Subject: Battery spraying drone, 50 L

Hello,

We sell and service spraying equipment for farm contractors. They now ask us for a battery-powered multirotor spraying drone with a 50 L tank, carrying 50 kg of liquid. We expect to take 2,000 a year.

One drone travels on a pickup with its water and chargers, so it must pack into 1.25 m long, 1.0 m wide and 0.95 m high. Ready to fly, it has to stand on a 3.5 m square pad, rotors included. Two people lift it: 57 kg at most with its battery and an empty tank.

Our customers already own the battery. It gives 66.6 V and 30 Ah, weighs 14.7 kg, and has a body of 112 x 264 x 315 mm. It drops onto blade contacts from above, and its head has a catch lug 24 mm wide. On one charge the drone must hover for 0.29 h with an empty tank, drawing no more than 6.8 kW, or else empty a full tank in one flight.

We need 12 L/min in total. The pilot must be able to change the drop size in flight without changing the flow, and must see the weight of liquid left. The battery is changed by hand, but it and the full tank must stay put under 3 g upward.

It works outdoors in the wet, from 0 to 40 °C, and is hosed down every evening. The electrical equipment must meet IP67.

We can pay about 6,500 euros each, without battery and radio. The factory is a maker of light-alloy and plastic assemblies. It has no five-axis machining and cannot lay up composites, so please keep special tooling and skilled handwork down.

Regards,
Purchasing, spraying equipment

---

## What it has to lift and hold

The drone weighs 51.4 kg with its battery, and 101.4 kg with 50 kg of liquid. That is 995 N, or 250 N a rotor in loaded hover. I allow 2,400 rpm at full power against 1,700 in hover, so a rotor can give 250 x (2400/1700)² = 498 N, twice its share of the weight. This is the arms' worst load.

At 3 g upward the battery pulls 14.7 x 9.81 x 3 = 433 N.

## Rotors that fit the pad and the pickup

| Option, with 0.19 m between tips | Result | Verdict |
|---|---|---|
| Six rotors filling 3.5 m | 1.04 m each, 5.1 m² | Least area, most motors |
| Four rotors filling 3.5 m | 1.65 m each, 8.6 m² | Arms 0.15 m longer; packs to about 1.4 m |
| Four rotors of 1.42 m | 6.3 m² | Chosen |

Ideal hover power at full load is 995^1.5 / √(2 x 1.2 x 6.33) = 8.1 kW. I plan for 180 A from the battery, which is 12 kW. Six rotors might survive a dead motor; four will not. I chose four for the power and the price, but the fall stays an open hazard: the flight controller must be set to keep it within a field cleared of people, and the buyer must be asked whether the work allows that.

## Folding four arms past each other

An arm is 767 mm from pin to rotor, and the motor guard adds 83 mm. Folded up from the lowest pin, at 460 mm, it would reach 1,310 mm. Folded down from the highest, at 584 mm, it would hit the ground. So the arms fold sideways, along the frame.

Both arms on a side then want the same lane. I tilt the frame 12.7° down to the tail: the front arms fold back above the rails, the rear ones forward below them. The frame repeats when turned half round about its cross axis. One fork and one arm root therefore serve all four hinges, and each corner casting serves two places. A level frame with hinges at two heights would need taller corner castings, which the price does not favour.

The 10 mm pin stands 24 mm beside the tube's axis, so cables and hose pass it. Its bushes are 45 mm apart between centres and take 498 x 767 / 45 = 8.5 kN at full power. Loaded at the middles of bushes and fork cheeks, 13 mm apart, the pin would bend to about 710 MPa, above the 450 MPa yield of its A2-70 steel, so a stronger or thicker one must be sized. A hooked lever holds the arm open against an 8 mm pin in the fork. Peak motor torque loads the hook with 43 N m / 0.076 m = 0.57 kN.

## Frame and arms

The battery sets the rails' spacing: 264 mm of body, plus a 37 mm guide and 1 mm of play on each side, makes 340 mm between their faces. The rails are 30 x 65 x 2 mm box. At full power each bends by at most 498 N x 807 mm = 402 N m, or 79 MPa at its weakest hole.

The arm tube is 50 mm outside and 46 inside. Where it leaves the root it carries 498 x 649 / 3480 = 93 MPa at full power. In aluminium it would weigh about 0.6 kg; the bought carbon tube weighs 0.35 kg. With four arms that saves 1 kg, and the factory only bonds it.

## What turns

| Axis | Needs | Has |
|---|---|---|
| Rotor, hover | At most 3,000 W / 178 rad/s = 16.85 N m | 17 N m lasting |
| Rotor, full power | 16.85 x 498/250 = 33.6 N m | 43 N m peak |
| Spray disc, 14,000 rpm | 0.1 kg/s x (63 m/s)² = 397 W, 0.27 N m | 500 W, 0.3 N m |
| Pump | 6 L/min at 1 bar = 10 W in the liquid | 30 W motor |

The motors drive the propellers directly. Two 6004 bearings carry each rotor; 498 N of thrust is a tenth of one bearing's static rating of about 5 kN. Blades fold on 10 mm shoulder screws between friction washers. Their roots are 15.4 mm deep and cored by flutes, because a solid root would mould with voids.

## Drops, flow and the weight left

With pressure nozzles, flow and drop size change together, which the brief rules out. Two spinning discs under the rear rotors set the drop size by speed, while two pumps set the flow.

The tank rests on three 100 kg weighing modules. A wire clip under each module's button holds it down without touching the frame, so the reading stays true. A spring leaf snaps over the battery's lug and bears on it with 433 / (24 x 0.8) = 23 MPa. A finger pushes the leaf back, so the battery is changed by hand, without tools.

## Materials and processes at 2,000 a year

| Pieces | Material | Process | What it asks of the shape |
|---|---|---|---|
| Rails, crossbeams | 6061-T6 | Sawn box, drilled in a jig | Straight pieces |
| Corners, forks, roots, levers, leg sockets | A380 | Die-cast | Draft, ribs; few machined seats |
| Motor bases, bells | A380 | Die-cast, turned | Round seats |
| Motor mounts | 6063-T6 | Extruded, sawn | One section throughout |
| Skids | 6061-T6 | Bent tube | One bend radius, 65 mm |
| Blades | PA6-CF30 | Moulded | Cored root |
| Tank | HDPE | Rotomoulded | Even 3 mm wall, rounded edges |
| Lids, guards | PP, impact grade | Moulded | Thin walls, draft |
| Pump housings, impellers | PP-GF30 | Moulded | Open, drafted chambers |
| Nose and tail covers and trays | ASA | Moulded | Snap catches |
| Feet | EPDM | Pressed | Slit to open over the skid |

Rotomoulding keeps the large tank's tool cheap. Plain PP grows brittle near 0 °C, so the lids and guards are of an impact grade. Motors, controllers, battery, sensors and carbon tubes are bought.

## Cables, hoses and water

The battery feeds two copper bars on the rear crossbeam. Leads to the front arms run inside the rails; each arm's leads go through corner, fork, root and tube. The spray hoses run inside the rear arms. Boards lie in trays for potting, and the pumps are canned. Like plugs on one board share their ground and supply pins, so a swapped lead meets its own voltage or none.

## Building and servicing it

Corners slide on the rails and close over the crossbeams; forks and landing gear follow. Then come modules, boards, trays and covers. Each arm is built on the bench and pinned to its fork. The tank is leak-tested, lowered on and clipped; propellers and battery come last. For service, the tank lifts off once its three clips are pulled and its hoses and lead are off.

## Check against the brief

| Target | Verdict |
|---|---|
| 50 L, 50 kg | Missed: hover at full load takes an estimated 180 A through a 200 A power connector, which leaves (200/180)^(2/3) = 1.07 times the hover thrust for climbing and gusts; volume to be tested by filling |
| 3.5 m pad | Met: 1.64 + 1.42 = 3.06 m |
| Packed 1.25 x 1.0 x 0.95 m | Met: about 1.1 x 0.95 x 0.83 m, the width being over the rear rotors' blades, laid back as drawn |
| 57 kg | Met: 51.4 kg |
| 0.29 h empty at 6.8 kW | To be tested: 2.0 kWh / 6.8 kW = 0.29 h, with no reserve; ideal power is 2.9 kW |
| Full tank in one flight | To be tested: 4.2 min of spraying; 2.0 kWh / 12 kW = 10 min to a flat battery |
| 12 L/min, free drop size | To be tested |
| Weight left | To be tested: three modules carry the tank, but its hoses and lead pull on it too |
| 3 g upward | Missed by a battery that is not fully home; the rest to be tested, with an estimated 65 kg on the front weighing module's 100 kg |
| IP67, 0 to 40 °C | Missed until tests show otherwise: the motors are vented, and varnish and sealed bearings alone would not do, so their stators are potted. That may cost cooling, so their lasting 17 N m, only 1% above the need, must be tested with the potting in place; the rest to be tested, and with water jets too, since IP67 covers immersion but not the evening hosing |
| 6,500 euros | Not costed; shared castings and the rotomoulded tank serve it, but bought parts, tools and labour must be priced at 2,000 a year before release |

Weak spots I have closed or still have to close:

- I estimate 42 MPa in the blade root at full power. Glass-filled nylon has a fatigue strength of only 45 to 55 MPa, so the blades are moulded in carbon-filled nylon, which costs more. They must still be fatigue-tested wet.
- At 3 g the front weighing module sees an estimated 65 kg, or 130% of a 50 kg rating. With about 55 kg of tank and liquid, each side module sees (3 x 55 - 65) / 2 = 50 kg, which would use up such a rating. So all three are 100 kg modules; they read more coarsely.
- The latch holds the battery only when it is fully home. A switch must find the lug in the leaf's window, or block arming. Its place at the leaf, its seal and its lead are still to be worked out.
- M4 threads in the 2 mm box walls have under three turns. They must be pull-tested, and rivet nuts fitted where they fall short.
- The plug rule holds board by board, not across boards. Plugs that can reach the wrong board must be keyed apart.
- Full power on all four rotors would take 4 x 8.4 kW / 66.6 V = 505 A. The connector between battery and bars is rated at 200 A, so the flight controller must be set to limit the total to that, which leaves little reserve above loaded hover. A larger one must be sized for climbing and gusts at full load, within the 300 A for which the battery socket is rated, and the battery and its leads checked at that current.
- There is no stop button on the aircraft; it is disarmed by radio. A button must be added where it can be reached clear of the rotors, and the flight controller set to stop them if the link is lost on the ground.
- A closed tank would pull a vacuum as it empties, so each lid has a rubber valve that lets air in and keeps the liquid from splashing out. The vacuum that is left at 12 L/min must be measured.

## What could still bring it down

The model that follows lacks the larger connector, the battery switch, the stronger hinge pins and the stop button. All four hold up its first flight, and so do the blades' wet fatigue test and the flight controller's settings until they are made. The tests of the potted stators hold up its sale.

design.py (build123d, millimetres) builds the pieces and their assembly, and ends with product, the parts list, where each made piece names the folder of its shop programs. Its other words: bodies: what moves as one, the first standing still; joins: how the copies of a body hold; joints: a tree, each at 0 in the pose drawn; stops: copies that meet at the end of a range; springs: their two ends; cables: drawn only; order: each copy with the way it comes from, and how far; show: about six seconds of the product at work; limbs: a latch, tab or flap that bends as part of its piece; carries: the load of its use; yearly: how many are made in a year; spec: the ratings, loads, sizes and flows of such a product; drives: what moves each axis; tools: tool points with their payload; balances: it walks, flies, swims or balances. Part 1 of 4:

FILE: design.py
"""Agricultural spraying drone, 50 L: a quadcopter with folding arms and blades, two pumps and two spinning nozzles."""

from collections import namedtuple
from functools import cache
from math import atan, cos, degrees, hypot, pi, radians, sin, sqrt, tan

from build123d import *


# A drilled hole: where the drill starts, which way it goes, and whether it is "ream"ed, "tap"ped through or tapped "blind" (d is then the thread's size).
Bore = namedtuple("Bore", "at along d depth kind", defaults=["plain"])
# A mould's gate at the edge: where it enters, the way out to the runner, its width, and how far it reaches into the core half and the cavity half.
Gate = namedtuple("Gate", "at out wide in_core in_cavity")
UP, DOWN = (0, 0, 1), (0, 0, -1)
SIDES = (1, -1)
CLEAR = {3: 3.4, 4: 4.5, 5: 5.5, 6: 6.6, 8: 9}
PITCH = {3: 0.5, 4: 0.7, 5: 0.8, 6: 1, 8: 1.25, 10: 1.5}
DRAFT, DIE_DRAFT, CORE_DRAFT = 0.7, 1.5, 3
CUT, KEEP = Mode.SUBTRACT, Mode.INTERSECT
ALONG_X = Plane.YZ  # sketch in (y, z), height along +x
ALONG_Y = Plane(origin=(0, 0, 0), x_dir=(0, 0, 1), z_dir=(0, 1, 0))  # sketch in (z, x), height along +y

# Frame. Its own axes: u along the rails to the tail, y across, w square to both. It repeats when turned half round about y.
FRAME_HEIGHT, FRAME_RAKE = 522, 12.7
FRAME = Pos(0, 0, FRAME_HEIGHT) * Rot(0, FRAME_RAKE, 0)
BOX_W, BOX_H, BOX_WALL = 30, 65, 2
RAIL_Y, RAIL_END, BEAM_U, BEAM_END = 185, 372, 310, 162
RAIL_IN, RAIL_OUT, BOX_TOP = RAIL_Y - BOX_W / 2, RAIL_Y + BOX_W / 2, BOX_H / 2
CORNER_U, CORNER_IN, CORNER_OUT, CORNER_TOP, CORNER_PLAY = (250, 375), 164, 206, 40, 0.15
CORNER_OUTLINE = [(250, 208), (250, 163), (268, 158), (281, 146), (287, 128), (287, 88), (333, 88), (333, 122), (362, 163), (375, 163), (375, 208)]
RAIL_BOLTS, BEAM_BOLTS = [(259, 177), (342, 177)], [(BEAM_U, 132), (BEAM_U, 102)]
CABLE_HOLE, RAIL_HOLE, BAY_HOLE_UW, TANK_LEAD_U, TANK_LEAD_HOLE = 32, 25, (354, -3), 150, 10  # cable ways

# Arm hinge. The fork's axes: y outward, z along the pin. The arm's axes: x along the tube, y to the side it folds to.
PIN_AT, ARM_RAKE, ARM_SPLAY, ARM_FOLD, PIN_OFFSET, ARM_LENGTH = (306, 248, 5), 7, 50, 126.9, 24, 767
HINGE = Pos(*PIN_AT) * Rot(0, -FRAME_RAKE - ARM_RAKE, 0)
ARM = Rot(0, 0, ARM_SPLAY) * Pos(0, -PIN_OFFSET, 0)
FORK_BACK, FORK_FACE, FORK_GAP, FORK_TOP, PIN_D = CORNER_OUT - PIN_AT[1], -35, 31, 40, 10
FORK_OUTLINE = [(-46, -44), (66, -44), (92, -27), (96, -14), (35, 36), (4, 36), (-20, 11), (-46, -29)]
FORK_BOLTS = [(-34, 17), (-34, -17), (54, 0)]
TUBE_D, TUBE_BORE, TUBE_X = 50, 46, (46, 790)
ROOT_D, ROOT_END, ROOT_BOSS, ROOT_BOLT_X, ROOT_PAD = 60, 118, 25, 110, 31.5
BUSH_D, BUSH_LENGTH, BUSH_FLANGE = 12, 15, 0.95
LEVER_AT, LUG_GAP, LUG_TOP, LEVER_LIFT = (86, -52), 18, 23, 11
CATCH_AT, CATCH_D, SENSOR_AT, SENSOR_D = (42, -52), 8, (31, -47), 6
HOOK = [(4, -7), (4, 8), (-56, 11.5), (-58, 7), (-51, -3.5), (-48.05, -3.5), (-48.05, 4.4), (-36, 4.4)]
HANDLE = [(13.4, -2.4), (61, 13.1), (120, 21.5), (137, 16), (157, 1), (157, 6.5), (139, 20.5), (120, 27), (60, 18.5), (12, 2.8)]
SPRING_WIRE, SPRING_R, SPRING_Z, SPRING_LEGS = 1.4, 7.1, (8, 14.7), ((139.4, 43), (18.7, 30))
CLIP_U, CLIP_HALF, CLIP_SCREWS = 110, 16, [(a * 22, b * 24) for a in SIDES for b in SIDES]
CLIP_SEAT, CLIP_JAW, CLIP_GIVE = (82.9, -65.2), 70, 1.5
CLIP_CELLS = [[(2, 22), (15.5, 28), (30, 9), (2, -2)], [(2, -2), (30, 9), (44, -8), (14, -36), (2, -22)], [(44, -8), (55.5, -22.5), (66.3, -41), (60, -48), (56, -55), (32, -21)],
              [(14, -36), (32, -21), (56, -55), (56.5, -70), (59, -80), (39, -63.5)]]
CLIP_OUTLINE = [(2, 24), (16, 30), (57, -22), (68, -40.2), (77.4, -36.2), (96, -36.4), (103, -34.6), (103, -96), (77, -95.5), (66.5, -90.6), (58.5, -82), (38, -65), (2, -24)]

# Landing gear. The hoop lies in a plane that leans inward; its corners are given as (x, height above the floor).
SKID_D, SKID_WALL, SKID_BEND, SKID_Y, SKID_Z, SKID_LEAN, SKID_FRONT = 25, 1.5, 65, 255, 22, 10, (-299, 551)
SKID_PATH = [(-536, 168), (-466, SKID_Z), (-338, SKID_Z), (-196, 141), (106, 141), (246, SKID_Z), (450, SKID_Z), (290, 330)]
SKID_REAR = (290, 418)
FOOT_X, FOOT_TAB, FOOT_BOLT_Z = (-390, 304), 6, 19.5
CROSS_D, CROSS_Z, TEE_END, TEE_BOLTS, TEE_WALL = 22, 104, 64, (50, -22), 3.5
SOCKET_D, SOCKET_LENGTH, SOCKET_STOP, SOCKET_FLANGE, SOCKET_BOLT = 34, 68, 10, 3.5, 52
SOCKET_BORE, SOCKET_VENT, SOCKET_WEBS = SKID_D + 0.15, 7, {-1: (-50, 31), 1: (-57, 56)}
SOCKET_OUTLINE = [(251, 168), (284, 150), (299, 123), (321, 123), (334, 152), (351, 168), (351, 204), (251, 204)]

# Motor pod. Its axes: x outward along the tube, z up the rotor's axis
MOUNT_X, MOUNT_TOP, MOUNT_BOTTOM, MOUNT_HALF, MOUNT_PAD, MOUNT_EAR, MOUNT_SLIT = (-146, 36), 35, -34, 31, 17, 7, 2
CLAMP_SCREWS, MOTOR_SCREWS, ESC_SCREWS = [(-112, 34), (-55, 34), (8, 34)], [(a * 25, b * 25) for a in SIDES for b in SIDES], [(x, b * 25) for x in (-86, -138) for b in SIDES]
NOZZLE_SCREWS, GUARD_SCREWS = [(a * 22.5, b * 11) for a in SIDES for b in SIDES], [(-66, 29, MOUNT_HALF), (0, -30, MOUNT_PAD)]
BEARING, BEARING_TOP, SPACER = (20, 42, 12), 79.2, 10  # ball bearing 6004
OUTER_SPACER, INNER_SPACER = (37, BEARING[1] - 0.2), (BEARING[0] + 0.2, 25)
BASE_FLOOR, STATOR_D, STATOR_BORE, STATOR_Z = 39.5, 138, 100, (54, 79)
BELL_D, BELL_SPIGOT, BELL_Z, BELL_TOP, BELL_BOSS, BELL_SLOTS = 151, 146, (46, 88), 100, 104, 14
HUB_TOP, HUB_SEAT, HUB_SCREWS, BLADE_PIVOT, BLADE_ROOT, STRAP_THICK = 115, 109, [(a * 17, b * 15) for a in SIDES for b in SIDES], 40, 15.4, 5
HUB_POST, BLADE_BOSS, PIVOT_SHOULDER = 21, 38, 25
BLADE_Z, BLADE_FOLD = HUB_TOP + 2 + BLADE_ROOT / 2, (140.2, 143.8)
BLADES_STOWED = [(90, -85), (85, -90), (80, -100), (100, -80)]
# Blade stations: radius, chord, blade angle, thickness, how far the middle of the chord lies ahead and above, and at the root how blunt the section is.
# Beyond the root, its thickness is kept to what a mould fills without voids
BLADE = [(44, 36, 0, 13.6, 0, 0.3, 1), (62, 48, 1, 14.4, 0, 0.2, 1), (85, 54, 11, 13, 0, 0, 0.7), (115, 72, 22, 9.5, -2, -1.6, 0.2), (150, 98, 22.5, 6.5, -4, -2), (190, 108, 20.5, 6.1, -5, -2), (250, 103, 17.5, 6, -4, -2),
         (320, 93, 14.5, 5.7, -3, -1), (400, 81, 12, 5.3, -2, 0), (480, 69, 10.5, 4.8, -1, 0), (560, 57, 9.5, 4.2, -2, -2), (620, 47, 9, 3.7, -4, -6), (660, 38, 8.5, 3.2, -8, -12), (690, 27, 8, 2.6, -14, -19), (710, 12, 8, 1.8, -22, -25)]
# Flutes core the root from below and leave a skin on ribs: each one's lane ahead of the pivot, and its roof (along the blade from the pivot, height)
FLUTE_WIDE, FLUTE_PITCH = 3.5, 7.5
BOSS_FLUTE, BACK_FLUTE = [(-13, -9), (-11.5, 4.4), (6, 4.4)], [(-16.5, -9), (-15.5, 4.4), (-7.5, 4.4), (-6.5, -9)]
BLADE_FLUTES = [(3.5, [(47, 2), (50, 5.6), (75, 9.7), (96, 11), (104, 7.5)]), (2.5, [(10, -8), (11.5, 0.6), (45, 6), (68, 8.5), (100, 9.5), (108, 6)]),
                (1.5, [*BOSS_FLUTE, (16, 2.2), (45, 6), (62, 7), (102, 7), (110, 3.5)]), (0.5, [(6.5, -9), (7.5, 4.4), (22, 3.2), (45, 5), (60, 5), (100, 4), (108, 0.5)]),
                (-0.5, [(6.5, -9), (7.5, 4.4), (22, 3.6), (38, 3.6), (75, 1.6), (94, 1), (102, -3)]), (-1.5, [*BOSS_FLUTE, (16, 2.4), (30, 2.2), (68, -1.5), (82, -2.3), (90, -6.5)]),
                (-2.5, [(11, -7), (12.5, -0.8), (28, -0.6), (53, -3.8), (66, -5), (72, -9)]), (0.5, BACK_FLUTE), (-0.5, BACK_FLUTE)]
GUARD_WALL = 2
GUARD_HEAD = [(72, 0, 45.4), (70, 22, 45), (18, 68, 44.2), (-20, 68, 44.2), (-78, 40, 44.7), (-80, 0, 45.4), (83, 0, 28), (82, 28, 28), (22, 80, 28), (-22, 80, 28), (-92, 50, 28), (-94, 0, 28),
              (80, 0, -16), (79, 28, -16), (20, 78, -16), (-22, 78, -16), (-91, 49, -16), (-93, 0, -16), (72, 0, -42), (71, 20, -41.6), (15, 45, -41.1), (-20, 45, -41.1), (-86, 32, -41.4), (-87, 0, -42)]
GUARD_TAIL = [(-152, 0, 38), (-151, 41, 37.3), (-151, 46, 30), (-151, 46, -12), (-152, 0, -12), (-148, 28, -39), (-149, 0, -39.5), (-70, 0, 38), (-70, 41, 37.3), (-70, 46, 30), (-70, 46, -12), (-70, 28, -39), (-70, 0, -39.5)]

# Spinning nozzle, under each rear pod.
KNUCKLE_Z, STALK_D, STALK_TOP, STALK_END, NOZZLE_D, NOZZLE_Z, DISC_D, DISC_Z = -80, 27, -95, -165, 54, (-192, -256), 86, -273
FEED_X, FEED_TOP, NOZZLE_EARS = 31, -180, 29

# Tank, in the aircraft's axes. Its shoulders reach over the rails; its belly falls to a sump at the front.
TANK_WALL, TANK_EDGE, TANK_SEAT_Z = 3, 10, 580
PUMP_AT, BELLY_RAKE, BELLY_GAP, DRAIN_RAKE, SPOUT_FACE = (-94, 0, 254), 24, 44, 35, -62
BELLY = Pos(*PUMP_AT) * Rot(0, -BELLY_RAKE, 0)  # x up the belly, z toward the tank
MANIFOLD = Pos(*PUMP_AT) * Rot(0, DRAIN_RAKE, 0)  # x toward the drain
TANK_TOP = [(-250, 52, 783), (-160, 52, 783), (50, 55, 752), (90, 55, 742), (-282, 65, 745), (-198, 203, 690), (-166, 200, 708), (22, 202, 708), (103, 211, 655), (144, 196, 655), (147, 105, 670)]
TANK_SHOULDER = [(-284, 66), (-198, 214), (0, 222), (103, 217), (146, 200), (149, 106)]
TANK_BODY = [(-250, 100, 670), (-228, 160, 670), (122, 160, 620), (143, 135, 620), (-247, 97, 438), (-224, 153, 438), (119, 153, 440), (140, 128, 438), (-227, 88, 315), (-208, 80, 286), (-198, 116, 292)]
TANK_BELLY, TANK_CHANNEL, GAUGE_Z = [(-162, 120), (96, 138)], [(-205, 700), (-198, 250)], 340
TANK_CREASE = [(-62, 200, 712), (-84, 215, 712), (-40, 215, 712), (-14, 213, 610), (-36, 228, 610), (8, 228, 610), (-10, 226, 590)]
NECK_AT, NECK_TILT, NECK_SIZE, NECK_R, MOUTH, MOUTH_R, MOUTH_CUT = (-52, 132, 789), 12, (200, 108), 28, (170, 74), 16, 13
COLLAR_SIZE, COLLAR_R, COLLAR_SKIRT, COLLAR_LIP, COLLAR_SCREWS = (212, 126), 33, -12, 8, [(a * 58, b * 44) for a in SIDES for b in SIDES]
LID_PIN, LID_TOP, LID_UNDER, LID_OPEN, LATCH_BEND, GASKET = (114, -3), 13.5, 10, 105, 5, (180, 84, 164, 68, 2.5)
GASKET_EDGES = (GASKET[:2], 21), ((GASKET[2] - 0.2, GASKET[3] - 0.2), 12.9)
SEAT_D, SEAT_THICK, BUTTON_D, BUTTON_DEPTH, FRONT_CELL_U = 46, 16.5, 18, 13.5, -265
CELL_DROP, BUTTON_NECK_D, BUTTON_NECK = 18, 12, 8
SEAT_BOSS, SEAT_GROOVE, SEAT_WEB, FRONT_CLIP_TURN = 32, 2.7, 12.6, 120  # the cup reaches past the button's head to take a clip
TANK_CLIP_WIRE, TANK_CLIP_BEND, TANK_CLIP_SLACK = 2.5, 5, 0.4
TANK_CLIP_Y, TANK_CLIP_Z = (SEAT_WEB + TANK_CLIP_WIRE) / 2, BUTTON_NECK - CELL_DROP - TANK_CLIP_SLACK - TANK_CLIP_WIRE / 2
TANK_CLIP_LEG = [(-22, 7.8), (-18.5, 6.2), (-15, TANK_CLIP_Y), (15, TANK_CLIP_Y), (18.5, 6.2), (25, 9), (40, 9)]
PORT_D, PORT_PITCH, PORT_END, SPIGOT, NUT_Z = 40, 2, 42, 32, (30, 47)  # unions M40 x 2
STUB_D, STUB_PITCH, HOSE_THREAD, NUT_END_WALL = 16, 1.5, 11.5, 2.9  # hose nuts M16 x 1.5
UNION_THREAD = NUT_Z[1] - NUT_Z[0] - NUT_END_WALL
VOLUTE_D, VOLUTE_Z, OUTLET_Z, PUMP_SCREWS, PUMP_END, PUMP_FOOT = 56, (52, 76), 64, [(a * 23, b * 23) for a in SIDES for b in SIDES], 130, (37, 100)
METER_X, METER_PORT, METER_Z, METER_SCREWS, ELBOW_AT = 157, 11.5, 31, [(a * 30, b * 27) for a in SIDES for b in SIDES], (210, 104)
ELBOW_BEND, ELBOW_Z, RIVET_NUT_D, RIVET_NUT_FLANGE = (15, 27), -13, 6, 0.8
TANK_BOARD, TANK_BOARD_SCREWS, TANK_TRAY_SCREWS = (142, 31), [(0, -65), (0, 65), (10.5, 14)], [(0, -81), (0, 81), (-25, 0)]

# Covers and trays, in the aircraft's axes: half outlines at the seam, and the corners of their facets.
COVER_WALL, COVER_EDGE, BAND_LEAN, STUD_D, STUD_Z = 2.2, 4, 5, 5, 7
NOSE_SEAM, NOSE_RIM = 642, [(-541, 60), (-470, 192), (-395, 211), (-205, 211)]
NOSE_SHOULDER = [(-533, 57, 685), (-463, 172, 673), (-410, 188, 678), (-400, 150, 683), (-215, 150, 670)]
NOSE_HUMP = [(-527, 52, 683), (-487, 64, 700), (-422, 68, 719), (-357, 70, 735), (-280, 70, 743), (-487, 0, 702), (-422, 0, 721), (-357, 0, 737), (-280, 0, 745),
             (-470, 138, 666), (-400, 146, 668), (-235, 152, 664), (-245, 128, 702), (-500, 60, 650), (-240, 120, 650)]
NOSE_BACK, NOSE_CUT = [(-291, 68), (-196, 231), (-100, 231)], [(-560, NOSE_SEAM), (-297, NOSE_SEAM), (-190, 618), (-190, 590), (-560, 590)]
NOSE_FLOOR, NOSE_FLOOR_Z = [(-497, 52), (-452, 140), (-398, 170), (-346, 170)], 541
ANTENNA_AT, ANTENNA_SEAT, ANTENNA_TOP, DOME_TOP = (-317, 173), 664, 711, 718
TAIL_SEAM, TAIL_RIM = 478, [(491, 95), (425, 203), (385, 209), (205, 209)]
TAIL_ROOF = [(460, 98, 523), (462, 0, 526), (410, 190, 512), (388, 188, 520), (385, 0, 567), (384, 100, 559), (328, 0, 590), (325, 100, 583), (252, 150, 574), (250, 0, 592), (212, 198, 550), (212, 150, 558), (300, 196, 543)]
TAIL_WELL, TAIL_NOTCH = [(150, 143), (262, 143), (274, 131)], [(260, 66), (326, 66), (346, 48)]
TAIL_CUT = [(190, 533), (275, 514), (378, 514), (390, TAIL_SEAM), (520, TAIL_SEAM), (520, 440), (190, 440)]
TAIL_FLOOR, TAIL_FLOOR_Z = [(452, 72), (412, 150), (385, 165), (338, 165)], 392
BAY_MOUTH, BAY_TONGUE = 378, 118
SENSOR_BOX, SENSOR_BOX_X, SENSOR_EARS = (106, 100, 38), {-1: -436, 1: 394}, [(x, b * 58) for x in (22, -30) for b in SIDES]
SENSOR_SCREWS, HEIGHT_RADAR_SCREWS, FRONT_RADAR_X, SENSOR_LEADS = [(36, b * 18) for b in SIDES], [(-14, b * 30) for b in SIDES], -474, (14, 20)

# Avionics and power. The bay's axes: x away from the middle along the rails, z square to the frame.
BAY_FACE, BAY_BOARD, BOARD_SEAT = BEAM_U + BOX_W / 2, (163, 51), 7
DECK_THICK, DECK_FOOT, DECK_TOP, DECK_END, DECK_HALF, DECK_X, MODULE_LENGTH = 2.5, -30, 50, 404, 85, 366, 72
MODULES = {"RTK": (-57, 56), "flight": (-7, 43), "receiver": (50, 70)}  # middle and width across
MODULE_HIGH, MODULE_SEAT, FLIGHT_SCREWS, GNSS_THICK, GNSS_Z = 22, 14, [(28, -7 + b * 13) for b in SIDES], 1.5, 90
BUS_BAR, BUS_Z, POWER_PLUGS = (132, 10, 4), (-4, -17), (-52, -26, 0, 26, 52)
SOCKET_X, SOCKET_Z = 308, 535
PEDESTAL_SIZE, PEDESTAL_WALL, PEDESTAL_DRAFT, PEDESTAL_DOOR, PEDESTAL_GUSSETS, PEDESTAL_GUSSET, PEDESTAL_BLEND = (58, 115), 3, 1, 24, (-12, 14), (2.4, 20), 1.2
BATTERY_X, BATTERY_HALF, BATTERY_Z, BATTERY_LIFT = (156, 268), 132, (330, 645), 320
GUIDE_HALF, GUIDE_SPAN, GUIDE_DEPTH, GUIDE_BACK = 27, (-58, 42), 37, 3.5

# Battery latch, on the pedestal's back under the tail cover. Its axes: x up from the pedestal's top
LEAF_THICK, LEAF_BEND_X, LEAF_RADIUS, LEAF_TAB, LEAF_TAB_ANGLE, LEAF_HALF, LEAF_CORNER, LEAF_ROOT, LEAF_LIFT = 0.8, 28, 3.2, 10, 30, 22, 3, -30, 5.5
LEAF_FOOT, LEAF_WINDOW, LEAF_SCREWS = [(25, LEAF_HALF), (-4, 48), (-46, 48), (-46, 30), (-4, 30)], (7, 22, -14, 14), [(-34, side * 39) for side in SIDES]
BATTERY_LUG, BATTERY_LUG_HALF, BATTERY_LUG_PLAY, FINGER_RECESS = 4.5, 12, 0.5, (16, 15, 27)  # the recess: depth, half width, and its floor above the socket


# ---------------------------------------------------------------- features that many pieces share


def slope(angle):
    return tan(radians(angle))


def polar(radius, angle):
    return radius * cos(radians(angle)), radius * sin(radians(angle))


def oblong(x0, x1, y0, y1):
    return [(x0, y0), (x1, y0), (x1, y1), (x0, y1)]


def about(size):
    return oblong(-size[0] / 2, size[0] / 2, -size[1] / 2, size[1] / 2)


def mirrored(half):
    """A whole outline from its half on the +y side."""
    return [*half, *[(x, -y) for x, y in reversed(half) if y]]


def inset(corners, by):
    """The outline with every side moved inward."""
    ring = list(zip(corners[-1:] + corners[:-1], corners, corners[1:] + corners[:1]))
    hand = 1 if sum(b[0] * c[1] - c[0] * b[1] for _, b, c in ring) > 0 else -1
    moved = []
    for a, b, c in ring:
        before, after = (Vector(b) - Vector(a)).normalized(), (Vector(c) - Vector(b)).normalized()
        step = Vector(0, 0, hand).cross(before + after) * (by / (1 + before.dot(after)))
        moved.append((b[0] + step.X, b[1] + step.Y))
    return moved


def contour(corners, z=0, radius=0):
    wire = Wire.make_polygon([(x, y, z) for x, y in corners])
    return Face(wire).fillet_2d(radius, wire.vertices()).outer_wire() if radius else wire


def prism(corners, z0, z1, draft=0, radius=0, on=Plane.XY, lean=(0, 0)):
    """The outline extruded from z0 to z1. It narrows by the draft on the way, and leans by so much in x and y for each mm."""
    if not draft and lean == (0, 0):
        return on * Solid.extrude(Face(contour(corners, z0, radius)), (0, 0, z1 - z0))
    less = abs(z1 - z0) * slope(draft)
    far = [(x + lean[0] * (z1 - z0), y + lean[1] * (z1 - z0)) for x, y in inset(corners, less)]
    return on * Solid.make_loft([contour(corners, z0, radius), contour(far, z1, radius and max(radius - less, 0.3))], ruled=True)


def rib(a, b, thick, z0, z1, draft=CORE_DRAFT, on=Plane.XY):
    side = Vector(a[1] - b[1], b[0] - a[0]).normalized() * thick / 2
    return prism([(p[0] + s * side.X, p[1] + s * side.Y) for p, s in ((a, 1), (a, -1), (b, -1), (b, 1))], z0, z1, draft, on=on)


def post(at, d, z0, z1, draft=0, on=Plane.XY):
    """A round boss or core pin, d across at z0."""
    base, high = Plane((at[0], at[1], z0), x_dir=(1, 0, 0), z_dir=(0, 0, z1 - z0)), abs(z1 - z0)
    return on * (Solid.make_cone(d / 2, d / 2 - high * slope(draft), high, base) if draft else Solid.make_cylinder(d / 2, high, base))


def turned(profile, on=Plane.XY):
    """The outline (radius, height) revolved."""
    return on * Solid.revolve(Face(Wire.make_polygon([(r, 0, z) for r, z in profile])), 360, Axis.Z)


def ring(bore, outside, z0, z1, on=Plane.XY):
    return turned(oblong(bore / 2, outside / 2, z0, z1), on)


def hexagon(across_flats):
    return [polar(across_flats / sqrt(3), 60 * k) for k in range(6)]


def block(x0, x1, y0, y1, z0, z1, radius=0):
    return prism(oblong(min(x0, x1), max(x0, x1), min(y0, y1), max(y0, y1)), z0, z1, radius=radius)


def drill(holes):
    cores = [hole._replace(d=hole.d - PITCH[hole.d], depth=hole.depth + 4 * PITCH[hole.d]) for hole in holes if hole.kind == "blind"]
    if holes:
        add([Solid.make_cylinder(hole.d / 2, hole.depth, Plane(hole.at, z_dir=hole.along)) for hole in [*holes, *cores]], mode=CUT)


def gate_room(gate, pull=UP):
    place = Plane(gate.at, x_dir=gate.out, z_dir=pull)
    return [prism(oblong(-0.9, 3, -gate.wide / 2, gate.wide / 2), 0, deep, 2, on=place) for deep in (-gate.in_core, gate.in_cavity) if deep]


def trimmed_gate(gate):
    """The flat land that stays where a large gate is cut off a drafted face."""
    return [room.split(Plane(gate.at, z_dir=gate.out), keep=Keep.BOTTOM).solid() for room in gate_room(gate)]


def hull(corners, both_sides=True):
    """The convex body over the corners (x, y, z) and their mirror images in y."""
    points = sorted({(x, side * y, z) for x, y, z in corners for side in (SIDES if both_sides else (1,))})
    return ConvexPolyhedron(points, mode=Mode.PRIVATE).solid().clean()


def faceted(corners, less=0, radius=0):
    """The hull with its faces moved in by less and its edges rounded."""
    body, depth = hull(corners), max(radius, less)
    if depth > 0:
        for plane in [Plane(face) for face in body.faces()]:
            body = body.split(plane.offset(-depth), keep=Keep.BOTTOM).solid()
    return body.offset_3d([], depth - less, kind=Kind.ARC) if depth > less else body


def other_hand(part, about=Plane.XZ):
    with BuildPart() as twin:
        add(part)
        mirror(about=about, mode=Mode.REPLACE)
    return twin.part


def flipped(holes):
    """The holes of the other hand."""
    return [hole._replace(at=(hole.at[0], -hole.at[1], hole.at[2]), along=(hole.along[0], -hole.along[1], hole.along[2])) for hole in holes]


def spot(place, x=0, y=0, z=0):
    return tuple((place * Pos(x, y, z)).position)


def way(place, x=0, y=0, z=0):
    return tuple(Vector(spot(place, x, y, z)) - Vector(spot(place)))


def facing(at, out):
    """The place of a screw or nut that bears at this point and comes off this way."""
    return Plane(at, z_dir=out).location


# ---------------------------------------------------------------- standard parts


@cache
def make_cap_screw(d, length):
    """ISO 4762."""
    head = {3: 5.5, 4: 7, 5: 8.5, 6: 10, 8: 13}[d] / 2
    with BuildPart() as part:
        add(turned([(0, -length), (0.38 * d, -length), (d / 2, 0.12 * d - length), (d / 2, 0), (head, 0), (head, 0.9 * d), (head - 0.1 * d, d), (0, d)]))
        add(prism(hexagon({3: 2.5, 4: 3, 5: 4, 6: 5, 8: 6}[d]), 0.45 * d, d), mode=CUT)
    return part.part


@cache
def make_hex_bolt(d, length):
    """ISO 4014 and 4017."""
    flats, high = {6: (10, 4), 10: (16, 6.4)}[d]
    with BuildPart() as part:
        add(prism(hexagon(flats), 0, high))
        add(turned([(0, -length), (0.38 * d, -length), (d / 2, 0.12 * d - length), (d / 2, 0), (0, 0)]))
    return part.part


@cache
def make_lock_nut(d):
    """ISO 7040."""
    flats, body, high = {4: (7, 3.2, 5), 5: (8, 4.7, 6.2), 6: (10, 5.2, 7), 8: (13, 6.8, 9.2), 10: (16, 8.4, 11.4)}[d]
    with BuildPart() as part:
        add(prism(hexagon(flats), 0, body))
        add(post((0, 0), 0.94 * flats, body, high, 18))
        add(post((0, 0), d, 0, high), mode=CUT)
    return part.part


@cache
def make_tapping_screw(d, length):
    head = 0.95 * d
    with BuildPart() as part:
        add(turned([(0, -length), (0.1 * d, -length), (d / 2, 0.8 * d - length), (d / 2, 0), (head, 0), (head, 0.48 * d), (0.65 * d, 0.83 * d), (0, 0.83 * d)]))
        add([block(-d / 2, d / 2, -0.4, 0.4, 0.4 * d, d), block(-0.4, 0.4, -d / 2, d / 2, 0.4 * d, d)], mode=CUT)
    return part.part


@cache
def make_dowel(d, length):
    """ISO 2338."""
    with BuildPart() as part:
        add(turned([(0, 0), (0.4 * d, 0), (d / 2, 0.1 * d), (d / 2, length - 0.1 * d), (0.4 * d, length), (0, length)]))
    return part.part


@cache
def make_washer(bore, outside, thick):
    with BuildPart() as part:
        add(ring(bore, outside, 0, thick))
    return part.part


@cache
def make_bearing_ring(bore, outside, wide):
    with BuildPart() as part:
        add(ring(bore, outside, 0, wide))
        chamfer(part.edges().filter_by(GeomType.CIRCLE), 0.5)
    return part.part


@cache
def make_o_ring(bore, cord):
    with BuildPart() as part:
        Torus((bore + cord) / 2, cord / 2)
    return part.part


# ---------------------------------------------------------------- frame


def corner_place(end):
    """The frame's axes for the corners at the tail (end 1) or the nose (end -1)."""
    return FRAME * Rot(0, 0 if end > 0 else 180, 0)


def hinge_place(end, side):
    return corner_place(end) * Pos(0, (side - 1) * PIN_AT[1], 0) * HINGE * Rot(0 if side > 0 else 180, 0, 0)


CORNERS = [(-1, -1), (-1, 1), (1, -1), (1, 1)]  # (end, side): front left, front right, rear left, rear right
FORK_BOLTS_UW = [spot(HINGE, x, 0, z)[::2] for x, z in FORK_BOLTS]
CABLE_UW = spot(HINGE, 2, 0, 0)[::2]
GUIDE_X, GUIDE_Z, GUIDE_SCREWS = 205, 476, [(a * 16, b * 15) for a in SIDES for b in SIDES]
CELL_U, CELL_SCREWS = 85, (-19, 19)
WHIP_U, CELL_LEAD_U, CELL_LEAD_Y, CABLE_CLIP_U, CABLE_CLIP_DROP = -238, -222, 8, (-205, -68), 10


def rail_holes():
    """In the right rail, about its own middle; the left one is its mirror image."""
    half, holes = BOX_W / 2, []
    for end in SIDES:
        holes += [Bore((end * u, half, end * w), (0, -1, 0), CLEAR[8], BOX_W) for u, w in FORK_BOLTS_UW]
        holes += [Bore((end * u, y - RAIL_Y, BOX_TOP), DOWN, CLEAR[5], BOX_H) for u, y in RAIL_BOLTS]
        holes += [Bore((end * u, side * half, end * w), (0, -side, 0), RAIL_HOLE, BOX_WALL + 1) for side, (u, w) in zip(SIDES, (CABLE_UW, BAY_HOLE_UW))]
        holes += [Bore((end * CLIP_U + u, half, w), (0, -1, 0), 4, BOX_WALL + 1, "tap") for u, w in CLIP_SCREWS]
    for x, z in GUIDE_SCREWS:
        u, _, w = spot(FRAME.inverse(), GUIDE_X + x, 0, GUIDE_Z + z)
        holes += [Bore((u, -half, w), (0, 1, 0), 4, BOX_WALL + 1, "tap")]
    holes += [Bore((CELL_U + u, 0, BOX_TOP), DOWN, 4, BOX_WALL + 1, "tap") for u in CELL_SCREWS]
    return holes + [Bore((WHIP_U, 0, -BOX_TOP), UP, 5, BOX_WALL + 1, "tap"), Bore((CELL_U, CELL_LEAD_Y, BOX_TOP), DOWN, 6, BOX_H), Bore((CELL_LEAD_U, CELL_LEAD_Y, -BOX_TOP), UP, 6, BOX_WALL + 1), Bore((TANK_LEAD_U, 0, -BOX_TOP), UP, TANK_LEAD_HOLE, BOX_WALL + 1)]


@cache
def make_right_rail():
    with BuildPart() as rail:
        with BuildSketch(Plane.YZ):
            RectangleRounded(BOX_W, BOX_H, 1)
            Rectangle(BOX_W - 2 * BOX_WALL, BOX_H - 2 * BOX_WALL, mode=CUT)
        extrude(amount=RAIL_END, both=True)
        drill(rail_holes())
    return rail.part


@cache
def make_left_rail():
    return other_hand(make_right_rail())


BEAM_FACE_SCREWS = [(a * 76, b * 20) for a in SIDES for b in SIDES]  # (y, w) on the face toward the bay
BEAM_BACK_SCREWS = [(a * 24, 18) for a in SIDES]  # front weighing module
BEAM_EDGE_SCREWS = [a * 72 for a in SIDES]  # y, top and bottom


def beam_holes():
    """About the beam's middle, with x toward the bay that it closes."""
    half = BOX_W / 2
    holes = [Bore((0, side * y, BOX_TOP), DOWN, CLEAR[5], BOX_H) for _, y in BEAM_BOLTS for side in SIDES]
    holes += [Bore((half, y, w), (-1, 0, 0), 4, BOX_WALL + 1, "tap") for y, w in BEAM_FACE_SCREWS]
    holes += [Bore((-half, y, w), (1, 0, 0), 4, BOX_WALL + 1, "tap") for y, w in BEAM_BACK_SCREWS]
    return holes + [Bore((0, y, up * BOX_TOP), (0, 0, -up), 4, BOX_WALL + 1, "tap") for y in BEAM_EDGE_SCREWS for up in SIDES]


@cache
def make_crossbeam():
    with BuildPart() as beam:
        with BuildSketch(Plane.XZ):
            RectangleRounded(BOX_W, BOX_H, 1)
            Rectangle(BOX_W - 2 * BOX_WALL, BOX_H - 2 * BOX_WALL, mode=CUT)
        extrude(amount=BEAM_END, both=True)
        drill(beam_holes())
    return beam.part


CORNER_ORIGIN = Pos(BEAM_U, RAIL_Y, 0)
CORNER_HOLES = (*[Bore((u - BEAM_U, CORNER_OUT - RAIL_Y, w), (0, -1, 0), CLEAR[8], CORNER_OUT - CORNER_IN + 1) for u, w in FORK_BOLTS_UW],
                *[Bore((u - BEAM_U, y - RAIL_Y, up * CORNER_TOP), (0, 0, -up), CLEAR[5], CORNER_TOP - BOX_TOP + 1) for u, y in RAIL_BOLTS + BEAM_BOLTS for up in SIDES])
CORNER_GATE = Gate((CORNER_U[1] - BEAM_U, CORNER_OUT - 2.5 - RAIL_Y, 0), (1, 0, 0), 4.6, 6.5, 6.5)


def corner_cores():
    """What the four side cores form: the rail's sleeve from both ends, the beam's socket with a bay on each side and a cable hole, and the fork's seat with its cable hole."""
    half, high, middle = BOX_W / 2 + CORNER_PLAY, BOX_TOP + CORNER_PLAY, sum(CORNER_U) / 2
    sleeve = oblong(RAIL_Y - half, RAIL_Y + half, -high, high)
    inner = [prism(oblong(-high, high, BEAM_U - half, BEAM_U + half), BEAM_END, 40, -0.8, on=ALONG_Y)]
    inner += [prism(oblong(-high, high, *span), CORNER_IN, 40, -0.8, on=ALONG_Y) for span in ((200, BEAM_U - 20), (BEAM_U + 20, 420))]
    inner += [post(BAY_HOLE_UW[::-1], RAIL_HOLE + 1, RAIL_IN + 2, CORNER_IN - 1, -CORE_DRAFT, on=ALONG_Y)]
    outer = [block(200, 420, CORNER_OUT, 260, -60, 60), post(CABLE_UW[::-1], CABLE_HOLE, RAIL_OUT - 2, CORNER_OUT + 1, -CORE_DRAFT, on=ALONG_Y)]
    groups = [prism(sleeve, middle, 200, -0.8, on=ALONG_X)], [prism(sleeve, middle, 420, -0.8, on=ALONG_X)], inner, outer
    return [[CORNER_ORIGIN.inverse() * core for core in group] for group in groups]


@cache
def make_right_corner(holes=CORNER_HOLES):
    floor, here = CORNER_TOP - 3.5, Plane(CORNER_ORIGIN.inverse())
    rim = [(u, min(y, CORNER_OUT + 0.5)) for u, y in CORNER_OUTLINE]
    ribs = [((277, 153), (277, 204)), ((289, 126), (332, 140)), ((284, 148), (332, 204)), ((350, 150), (295, 204))]
    with BuildPart() as corner:
        add(prism(CORNER_OUTLINE, 0, CORNER_TOP, 1, on=here))
        add(prism(inset(rim, 4.5), floor, CORNER_TOP + 1, -5, on=here), mode=CUT)
        add([rib(a, b, 3.5, floor - 0.5, CORNER_TOP, on=here) for a, b in ribs] + [post(at, 14, floor - 0.5, CORNER_TOP, 5, on=here) for at in RAIL_BOLTS + BEAM_BOLTS])
        mirror(about=Plane.XY)
        add(trimmed_gate(CORNER_GATE))
        add([core for cores in corner_cores() for core in cores], mode=CUT)
        drill(holes)
    return corner.part


@cache
def make_left_corner():
    return other_hand(make_right_corner())


@cache
def make_cable_bush(hole, length):
    """Keeps cables off the edge of a hole in the frame."""
    r = hole / 2 + 0.03
    with BuildPart() as bush:
        add(turned([(r - 0.8, 0.6), (r - 0.2, 1.2), (r + 2, 1.2), (r + 2, 0), (r, 0), (r, 0.4 - length), (r - 0.3, -length), (r - 0.8, -length)]))
    return bush.part


# ---------------------------------------------------------------- arm hinge and latch


def on_fork(x, y):
    """A point of the open arm, in the fork's axes."""
    return spot(ARM, x, y)[:2]


FORK_HOLES = (*[Bore((x, FORK_BACK, z), (0, 1, 0), CLEAR[8], FORK_FACE - FORK_BACK + 1) for x, z in FORK_BOLTS],
              Bore((0, 0, FORK_TOP), DOWN, PIN_D + 0.05, 2 * FORK_TOP, "ream"), Bore((*on_fork(*CATCH_AT), FORK_TOP), DOWN, CATCH_D - 0.02, 2 * FORK_TOP, "ream"),
              Bore((*on_fork(*SENSOR_AT), FORK_TOP), DOWN, SENSOR_D + 0.1, FORK_TOP - FORK_GAP + 2))
FORK_GATE = Gate((FORK_OUTLINE[0][0], (FORK_BACK + FORK_FACE) / 2, 0), (-1, 0, 0), 5.5, 4, 4)


def fork_cores(as_cast):
    """The gap between the cheeks, which is cast narrow and milled, and the back face with its cable hole."""
    gap = block(-100, 150, FORK_FACE, 90, -FORK_GAP, FORK_GAP)
    if as_cast:
        gap = prism([(FORK_FACE, 1.4 - FORK_GAP), (90, -FORK_GAP - 0.6), (90, FORK_GAP + 0.6), (FORK_FACE, FORK_GAP - 1.4)], -100, 150, on=ALONG_X)
    return [gap], [block(-100, 150, -90, FORK_BACK, -70, 70), post((0, 2), CABLE_HOLE, FORK_FACE + 1, FORK_BACK - 1, -CORE_DRAFT, on=ALONG_Y)]


@cache
def make_hinge_fork(as_cast=False):
    floor = FORK_TOP - 5
    rim = [(x, max(y, FORK_BACK - 0.5)) for x, y in FORK_OUTLINE]
    ribs = [((-28, -39), (27, 33)), ((-4, -39), (43, 24)), ((20, -39), (57, 12)), ((44, -39), (72, 1)), ((3, 5), (56, -39)), ((-16, 8), (0, 0))]
    with BuildPart() as fork:
        add(prism(FORK_OUTLINE, 0, FORK_TOP, DIE_DRAFT))
        add(prism(inset(rim, 5.5), floor, FORK_TOP + 1, -5), mode=CUT)
        add([rib(a, b, 3.6, floor - 0.5, FORK_TOP, 4) for a, b in ribs] + [post(at, d, floor - 0.5, FORK_TOP, 5) for at, d in (((0, 0), 20), (on_fork(*CATCH_AT), 15.5))])
        add([post(at, d - 1, FORK_TOP, FORK_GAP - 2, CORE_DRAFT) for at, d in (((0, 0), PIN_D), (on_fork(*CATCH_AT), CATCH_D))], mode=CUT)
        mirror(about=Plane.XY)
        add([post(on_fork(*SENSOR_AT), 12, floor - 0.5, FORK_TOP, 5), *trimmed_gate(FORK_GATE)])
        add(post(on_fork(*SENSOR_AT), SENSOR_D - 0.6, FORK_TOP, FORK_GAP - 2, CORE_DRAFT), mode=CUT)
        add([core for cores in fork_cores(as_cast) for core in cores], mode=CUT)
        drill([] if as_cast else FORK_HOLES)
    return fork.part


ROOT_TOP = FORK_GAP - BUSH_FLANGE - 0.05
ROOT_HOLES = (Bore((0, PIN_OFFSET, ROOT_TOP), DOWN, BUSH_D - 0.02, 2 * ROOT_TOP, "ream"), Bore((*LEVER_AT, LUG_TOP), DOWN, 6.1, 2 * LUG_TOP),
              Bore((ROOT_BOLT_X, 0, ROOT_PAD), DOWN, CLEAR[5], 2 * ROOT_PAD))
ROOT_SEAT, ROOT_GATE = TUBE_D + 0.1, Gate((0, PIN_OFFSET + ROOT_BOSS / 2 + 0.7, 0), (0, 1, 0), 4.5, 5, 5)


def root_cores(as_cast):
    """The tube's socket, which is cast small and bored, the open back, and the gap between the lever's lugs."""
    seat = [(ROOT_SEAT / 2 - 1.4, TUBE_X[0]), (ROOT_SEAT / 2 - 0.3, ROOT_END)] if as_cast else [(ROOT_SEAT / 2, TUBE_X[0]), (ROOT_SEAT / 2, ROOT_END)]
    front = turned([(0, 0), (TUBE_BORE / 2, 0), (TUBE_BORE / 2 + 0.6, TUBE_X[0]), *seat, (90, ROOT_END), (90, 170), (0, 170)], ALONG_X)
    stop = [spot(ARM.inverse(), x, FORK_FACE)[:2] for x in (21, 75)]
    back = [post((0, 0), TUBE_BORE, 0, -30, -DIE_DRAFT, on=ALONG_X), prism([(stop[0][0], 70), *stop, (-70, stop[1][1]), (-70, 70)], -60, 60)]
    lugs = prism([(-12, -LUG_GAP + 0.4), (-12, LUG_GAP - 0.4), (-100, LUG_GAP + 0.9), (-100, -LUG_GAP - 0.9)], 56, 107, on=ALONG_X)
    return [front], back, [lugs]

@cache
def make_arm_root(as_cast=False):
    r, (x, y) = ROOT_D / 2, LEVER_AT
    with BuildPart() as root:
        add(turned([(0, -20), (r, -20), (r, 95), (r + 2.5, 97), (r + 2.5, 101), (r - 0.5, 103), (r - 0.5, ROOT_END + 2), (0, ROOT_END + 2)], ALONG_X))
        front, back, _ = root_cores(as_cast)
        for up in SIDES:
            add(prism([(60, -14), (104, -14), (x + 11, y - 4), (x + 5, y - 11), (x - 5, y - 11), (x - 11, y - 4)], up * (LUG_GAP - 1.5), up * LUG_TOP, CORE_DRAFT))
            add(post((ROOT_BOLT_X, 0), 13, up * 26, up * ROOT_PAD, 5))
            add(prism(oblong(20, 44, -6, 6), up * 27, up * (FORK_GAP - 0.3), 5))
        add(root_cores(as_cast)[2][0].cut(post((0, 0), ROOT_D, 40, 97, on=ALONG_X), turned([(0, 94), (r, 94), (r, 95), (r + 2.5, 97), (r + 2.5, 101), (r - 0.5, 103), (r - 0.5, 110), (0, 110)], ALONG_X)), mode=CUT)
        add(front + back, mode=CUT)
        for up in SIDES:
            add(post((0, PIN_OFFSET), ROOT_BOSS + 1.4, 0, up * ROOT_TOP, DIE_DRAFT))
        add(trimmed_gate(ROOT_GATE))
        add([post((0, PIN_OFFSET), BUSH_D - 0.6, up * ROOT_TOP, 0, 1.2) for up in SIDES], mode=CUT)
        drill([] if as_cast else ROOT_HOLES)
    return root.part


LEVER_MAGNET = (-53, 5.5)
LEVER_HOLES = (Bore((0, 0, LUG_GAP - 0.1), DOWN, 6.1, 2 * LUG_GAP), Bore((*LEVER_MAGNET, 5), DOWN, 4.05, 10))


@cache
def make_latch_lever(holes=LEVER_HOLES):
    with BuildPart() as lever:
        for up in SIDES:
            add(prism(HOOK, 0, up * 5, 1))
            add(prism(HANDLE, 0, up * 16, DIE_DRAFT))
            add(prism([(0, -9), (30, -8), (112, 21.5), (60, 15), (0, 6)], 0, up * 2.5, CORE_DRAFT))
            add(post((0, 0), 12.4, 0, up * (LUG_GAP - 0.1), DIE_DRAFT))
        for up in SIDES:
            add([post((0, 0), 5.7, up * LUG_GAP, 0, 1.8), prism([(-7, -0.8), (-7, 5.8), (-22, 6.7), (-22, 3.6)], up * 5, up * 2, 6)], mode=CUT)
        drill(holes)
    return lever.part


@cache
def make_latch_spring():
    """A torsion spring on the lever's hub: one leg presses on the root, the other on the handle."""
    r = SPRING_WIRE / 2
    with BuildPart() as spring:
        add(ring(2 * (SPRING_R - r - 0.05), 2 * (SPRING_R + r + 0.05), SPRING_Z[0] - r - 0.05, SPRING_Z[1] + r + 0.05))
        for (heading, length), z, side in zip(SPRING_LEGS, SPRING_Z, (90, -90)):
            add(Solid.make_cylinder(r, length, Plane((*polar(SPRING_R, heading + side), z), z_dir=(*polar(1, heading), 0))))
    return spring.part


@cache
def make_hinge_bush():
    with BuildPart() as bush:
        add(turned([(PIN_D / 2 + 0.03, BUSH_FLANGE), (9, BUSH_FLANGE), (9, 0), (BUSH_D / 2, 0), (BUSH_D / 2, -BUSH_LENGTH), (PIN_D / 2 + 0.03, -BUSH_LENGTH)]))
    return bush.part


@cache
def make_barrel(d, length):
    """Plain round bought parts: the latch switch and its magnet."""
    with BuildPart() as barrel:
        add(post((0, 0), d, 0, length))
    return barrel.part


TUBE_CABLE_X = ARM_LENGTH - 112


@cache
def make_arm_tube():
    with BuildPart() as tube:
        add(ring(TUBE_BORE, TUBE_D, *TUBE_X, on=ALONG_X))
        drill([Bore((ROOT_BOLT_X, 0, 30), DOWN, CLEAR[5], 60), Bore((TUBE_CABLE_X, 0, 30), DOWN, 26, 20)])
    return tube.part


CLIP_PULL = (1, 0, slope(FRAME_RAKE + ARM_RAKE))
CLIP_PLATE, CLIP_FOOT = 4, (62, 56)
CLIP_HOLES = tuple(Bore((x, 0, z), (0, 1, 0), CLEAR[4], CLIP_PLATE + 1) for x, z in CLIP_SCREWS)


@cache
def make_right_clip(holes=CLIP_HOLES):
    """A ribbed bracket on the rail's outer face; its jaws run along the folded tube."""
    lean, (y, z), half = (0, CLIP_PULL[2]), CLIP_SEAT, TUBE_D / 2 / cos(radians(FRAME_RAKE + ARM_RAKE)) + 0.15
    seat = [(y + TUBE_D / 2 / cos(pi / 16) * cos(a), z + half / cos(pi / 16) * sin(a)) for a in [pi / 2 + pi * (2 * k + 1) / 16 for k in range(8)]]
    jaws = [(110, z + half + 3), (97, z + half - 0.7), (y + 5, z + half), *seat, (y + 5, z - half), (97, z - half), (110, z - half - 3)]
    with BuildPart() as clip:
        for end in SIDES:
            add(prism(CLIP_OUTLINE, 0, end * CLIP_HALF, DRAFT, on=ALONG_X, lean=lean))
            add(prism(jaws, 0, end * (CLIP_HALF + 1), -3.5, on=ALONG_X, lean=lean), mode=CUT)
            for cell in CLIP_CELLS:
                add(prism([(a, b + end * 1.3 * lean[1]) for a, b in inset(cell, 1.4)], end * 1.3, end * (CLIP_HALF + 1), -1, on=ALONG_X, lean=lean), mode=CUT)
        add(prism(about(CLIP_FOOT), CLIP_PLATE + 1, 0, 2, radius=4, on=ALONG_Y) & prism([(-29, 0), (29, 0), (29, CLIP_PLATE - 0.12), (0, CLIP_PLATE + 0.24), (-29, CLIP_PLATE - 0.12)], -40, 40))
        drill(holes)
    return clip.part


@cache
def make_left_clip():
    return other_hand(make_right_clip())


# ---------------------------------------------------------------- landing gear


def skid_place(side):
    """x along the aircraft, y up the leaning hoop from the level of its feet."""
    return Pos(0, side * SKID_Y, SKID_Z) * Rot(90 + side * SKID_LEAN, 0, 0)


def in_hoop(x, z):
    return Vector(x, (z - SKID_Z) / cos(radians(SKID_LEAN)), 0)


def socket_place(end, side):
    """On the corner's underside, z up the leg."""
    top, below = (in_hoop(*SKID_REAR), in_hoop(*SKID_PATH[-1])) if end > 0 else (in_hoop(*SKID_FRONT), in_hoop(*SKID_PATH[0]))
    leg = Axis(spot(skid_place(side), *top), way(skid_place(side), *(top - below)))
    at = Plane(FRAME * Pos(0, 0, -CORNER_TOP)).intersect(leg)
    across = Vector(way(skid_place(side), 0, 0, -1))
    return Plane(at, x_dir=across.cross(leg.direction), z_dir=leg.direction).location


def skid_corners():
    ends = [Vector(spot(skid_place(1).inverse() * socket_place(end, 1), z=-SOCKET_STOP)) for end in (-1, 1)]
    return [Vector(ends[0].X, ends[0].Y, 0), *[in_hoop(*corner) for corner in SKID_PATH], Vector(ends[1].X, ends[1].Y, 0)]


def skid_holes():
    corners = skid_corners()
    return [Bore(tuple(a + (b - a).normalized() * (SOCKET_BOLT - SOCKET_STOP) + Vector(0, 0, SKID_D / 2)), DOWN, CLEAR[5], SKID_D) for a, b in (corners[:2], corners[:-3:-1])]


@cache
def make_skid():
    corners = skid_corners()
    with BuildPart() as skid:
        with BuildLine() as path:
            FilletPolyline(*corners, radius=SKID_BEND)
        with BuildSketch(Plane(corners[0], z_dir=corners[1] - corners[0])):
            Circle(SKID_D / 2)
            Circle(SKID_D / 2 - SKID_WALL, mode=CUT)
        sweep(path=path.line)
        drill(skid_holes())
    return skid.part


def socket_seat(end):
    """The corner's underside as the right socket sees it: x away from the middle along the rail, y outward at the rear and inward at the front, z up."""
    turn = Rot(0, 0, 0) if end > 0 else Rot(0, 0, 180)
    return socket_place(end, 1).inverse() * FRAME * Pos(0, 0, -CORNER_TOP) * turn


SOCKET_BOLTS = RAIL_BOLTS + BEAM_BOLTS[:1]


def socket_holes(end):
    seat = socket_seat(end)
    holes = [Bore(spot(seat, u, end * y), way(seat, z=-1), CLEAR[5], SOCKET_FLANGE + 1) for u, y in SOCKET_BOLTS]
    return [*holes, Bore((0, 18, -SOCKET_BOLT), (0, -1, 0), CLEAR[5], 36), Bore((0, 0, 20), DOWN, SOCKET_VENT, 26)]


@cache
def make_right_socket(end, as_cast=False):
    """A flange under the corner, a sleeve for the leg, and a web fore and aft of it."""
    seat = socket_seat(end)
    pull = Vector(way(seat.inverse(), z=1))
    with BuildPart() as socket:
        add(post((0, 0), SOCKET_D + 2.6, 20, -SOCKET_LENGTH, 1.1))
        add(Solid.make_loft([contour(oblong(*SOCKET_WEBS[end], -2.9, 2.9), 22), contour(oblong(-19, 19, -1.6, 1.6), 4 - SOCKET_LENGTH)], ruled=True))
        add(Solid.make_loft([contour(oblong(-7.5, 7.5, -18.9, 18.9), 20), contour(oblong(-6, 6, -17.4, 17.4), 2 - SOCKET_LENGTH)], ruled=True))
        outline = [(u, end * y) for u, y in SOCKET_OUTLINE]
        add(prism(outline, 0, -100, 1.2, on=Plane(seat), lean=(pull.X / pull.Z, pull.Y / pull.Z)), mode=KEEP)
        add(prism(outline, 0, -SOCKET_FLANGE, 1.2, on=Plane(seat), lean=(pull.X / pull.Z, pull.Y / pull.Z)))
        add(post((0, 0), SKID_D - 3, 20, -SOCKET_LENGTH - 1, -0.8).split(Plane(seat).offset(-SOCKET_FLANGE), keep=Keep.BOTTOM).solid(), mode=CUT)
        drill([] if as_cast else [Bore((0, 0, -SOCKET_LENGTH), UP, SOCKET_BORE, SOCKET_LENGTH - SOCKET_STOP), *socket_holes(end)])
    return socket.part


@cache
def make_left_socket(end):
    return other_hand(make_right_socket(end))


def tee_place(end, side):
    """x up the slope of the skid's arch, with the cross tube in the xy plane on the +y side."""
    low, high = (SKID_PATH[2], SKID_PATH[3]) if end < 0 else (SKID_PATH[5], SKID_PATH[4])
    run = in_hoop(*high) - in_hoop(*low)
    at = in_hoop(*low) + run * ((CROSS_Z - low[1]) / (high[1] - low[1]))
    along = Vector(way(skid_place(side), *run)).normalized()
    return Plane(spot(skid_place(side), *at), x_dir=along, z_dir=along.cross(Vector(0, -side, 0))).location


TEE_ANGLE = round(Vector(way(tee_place(-1, 1), x=1)).get_angle(Vector(0, -1, 0)), 1)
TEE_SEATS = [(polar(TEE_BOLTS[0], TEE_ANGLE), CROSS_D / 2 + TEE_WALL + 0.5), ((0, TEE_BOLTS[1]), 4.4)]
CROSS_HALF = abs(spot(tee_place(-1, 1))[1]) - 15


@cache
def make_tee_half():
    """Two halves, drawn together by two bolts, clamp the skid and the cross tube."""
    cross = Plane((0, 0, 0), x_dir=(0, 0, 1), z_dir=(*polar(1, TEE_ANGLE), 0))
    a, b = SKID_D / 2, CROSS_D / 2
    with BuildPart() as tee:
        add(turned([(0, -27), (a - 1, -27), (a + TEE_WALL, -25.5), (a + TEE_WALL, 25.5), (a - 1, 27), (0, 27)], ALONG_X))
        add(turned([(0, 0), (b + TEE_WALL, 0), (b + TEE_WALL, TEE_END - 1.5), (b - 1, TEE_END), (0, TEE_END)], cross))
        add(prism([(-14, -13), (-5, -28), (5, -28), (14, -13)], 0, TEE_SEATS[1][1], 2))
        add(post(TEE_SEATS[0][0], 11, 11, TEE_SEATS[0][1], 3))
        add([post((0, 0), SKID_D, -30, 30, on=ALONG_X), post((0, 0), CROSS_D, 0, 70, on=cross), block(-40, 40, -40, 80, -20, 0.3)], mode=CUT)
        add([post(at, CLEAR[4], 0, 20, -DRAFT) for at, _ in TEE_SEATS], mode=CUT)
    return tee.part


@cache
def make_other_tee_half():
    return other_hand(make_tee_half(), Plane.XY)


CROSS_HOLES = [Bore((side * (CROSS_HALF + 15 - TEE_BOLTS[0]), 0, CROSS_D / 2), DOWN, CLEAR[5], CROSS_D) for side in SIDES]


@cache
def make_cross_tube():
    with BuildPart() as tube:
        add(ring(CROSS_D - 2 * SKID_WALL, CROSS_D, -CROSS_HALF, CROSS_HALF, on=ALONG_X))
        drill(CROSS_HOLES)
    return tube.part


FOOT_HOLES = (Bore((0, FOOT_TAB, FOOT_BOLT_Z), (0, -1, 0), CLEAR[4], 2 * FOOT_TAB),)


@cache
def make_foot(holes=FOOT_HOLES):
    """A rubber shoe that wraps the skid and is bolted shut above it."""
    section = mirrored([(-SKID_Z, 15), (2 - SKID_Z, 18), (2, 18), (11, 13.5), (15, FOOT_TAB), (26, FOOT_TAB)])
    with BuildPart() as foot:
        add(prism([(y, z) for z, y in section], -25, 25, on=ALONG_X))
        add(prism(mirrored([(-SKID_Z, 21), (3 - SKID_Z, 23), (-10, 21), (23, 13), (26, 10)]), -20, 20, on=ALONG_Y), mode=KEEP)
        add([post((0, 0), SKID_D, -30, 30, on=ALONG_X), block(-30, 30, -0.8, 0.8, 0, 30)], mode=CUT)
        drill(holes)
    return foot.part


# ---------------------------------------------------------------- motor pod and propeller


def arm_place(end, side):
    return hinge_place(end, side) * ARM


def pod_place(end, side):
    arm = arm_place(end, side)
    along = Vector(way(arm, x=1))
    return Plane(spot(arm, ARM_LENGTH), x_dir=along, z_dir=Vector(UP) - along * along.Z).location


def mount_section():
    """(y, z): a ring with an ear, under a table for the motor and over a pad for the nozzle."""
    r, table, pad = TUBE_D / 2 + 3, MOUNT_TOP - 9, MOUNT_BOTTOM + 8
    with BuildSketch() as section:
        Circle(r)
        Polygon((-MOUNT_HALF, MOUNT_TOP), (-MOUNT_HALF, table), (-21, table), (-21, 15), (21, 15), (21, table), (MOUNT_HALF, table), (MOUNT_HALF, MOUNT_TOP), align=None)
        Polygon(*oblong(-MOUNT_PAD, MOUNT_PAD, MOUNT_BOTTOM, pad + 6), align=None)
        Polygon(*oblong(20, 40, -MOUNT_EAR, MOUNT_EAR + 1), align=None)
        Circle(TUBE_D / 2 + 0.05, mode=CUT)
    return section.sketch


MOUNT_HOLES = [*[Bore((x, y, MOUNT_TOP), DOWN, 5, 10, "tap") for x, y in MOTOR_SCREWS], *[Bore((x, y, MOUNT_TOP), DOWN, 4, 10, "tap") for x, y in ESC_SCREWS],
               *[Bore((x, y, -MOUNT_EAR), UP, CLEAR[5], MOUNT_EAR) for x, y in CLAMP_SCREWS], *[Bore((x, y, 0), UP, 5, MOUNT_EAR + 2, "tap") for x, y in CLAMP_SCREWS],
               *[Bore((x, y, MOUNT_BOTTOM), UP, 4, 14, "tap") for x, y in NOZZLE_SCREWS], Bore((TUBE_CABLE_X - ARM_LENGTH, 0, MOUNT_TOP), DOWN, 24, 20),
               *[Bore((x, side * y, z), (0, -side, 0), 3, 8, "blind") for x, z, y in GUARD_SCREWS for side in SIDES]]


@cache
def make_motor_mount():
    section = mount_section()
    with BuildPart() as mount:
        extrude(ALONG_X.offset(MOUNT_X[0]) * section, amount=MOUNT_X[1] - MOUNT_X[0], dir=(1, 0, 0))
        add(block(*MOUNT_X, 20, 42, -MOUNT_SLIT / 2, MOUNT_SLIT / 2), mode=CUT)
        drill(MOUNT_HOLES)
    return mount.part


GUARD_BADGE = post((0, 0), 25, -1.2, 1.2, 20, on=Plane((76, 0, -29), z_dir=(26, 0, -8)))
GUARD_OPENINGS = [post((0, 0), 124, 36, 60), prism([(-160, -9), (-50, -9), (-50, 39), (-160, 37.5)], 33, 60), post((0, 0), TUBE_D + 2, -160, -145, on=ALONG_X),
                  prism([(-31, -9), (58, -9), (57, 19), (-30, 19)], -50, -36)]
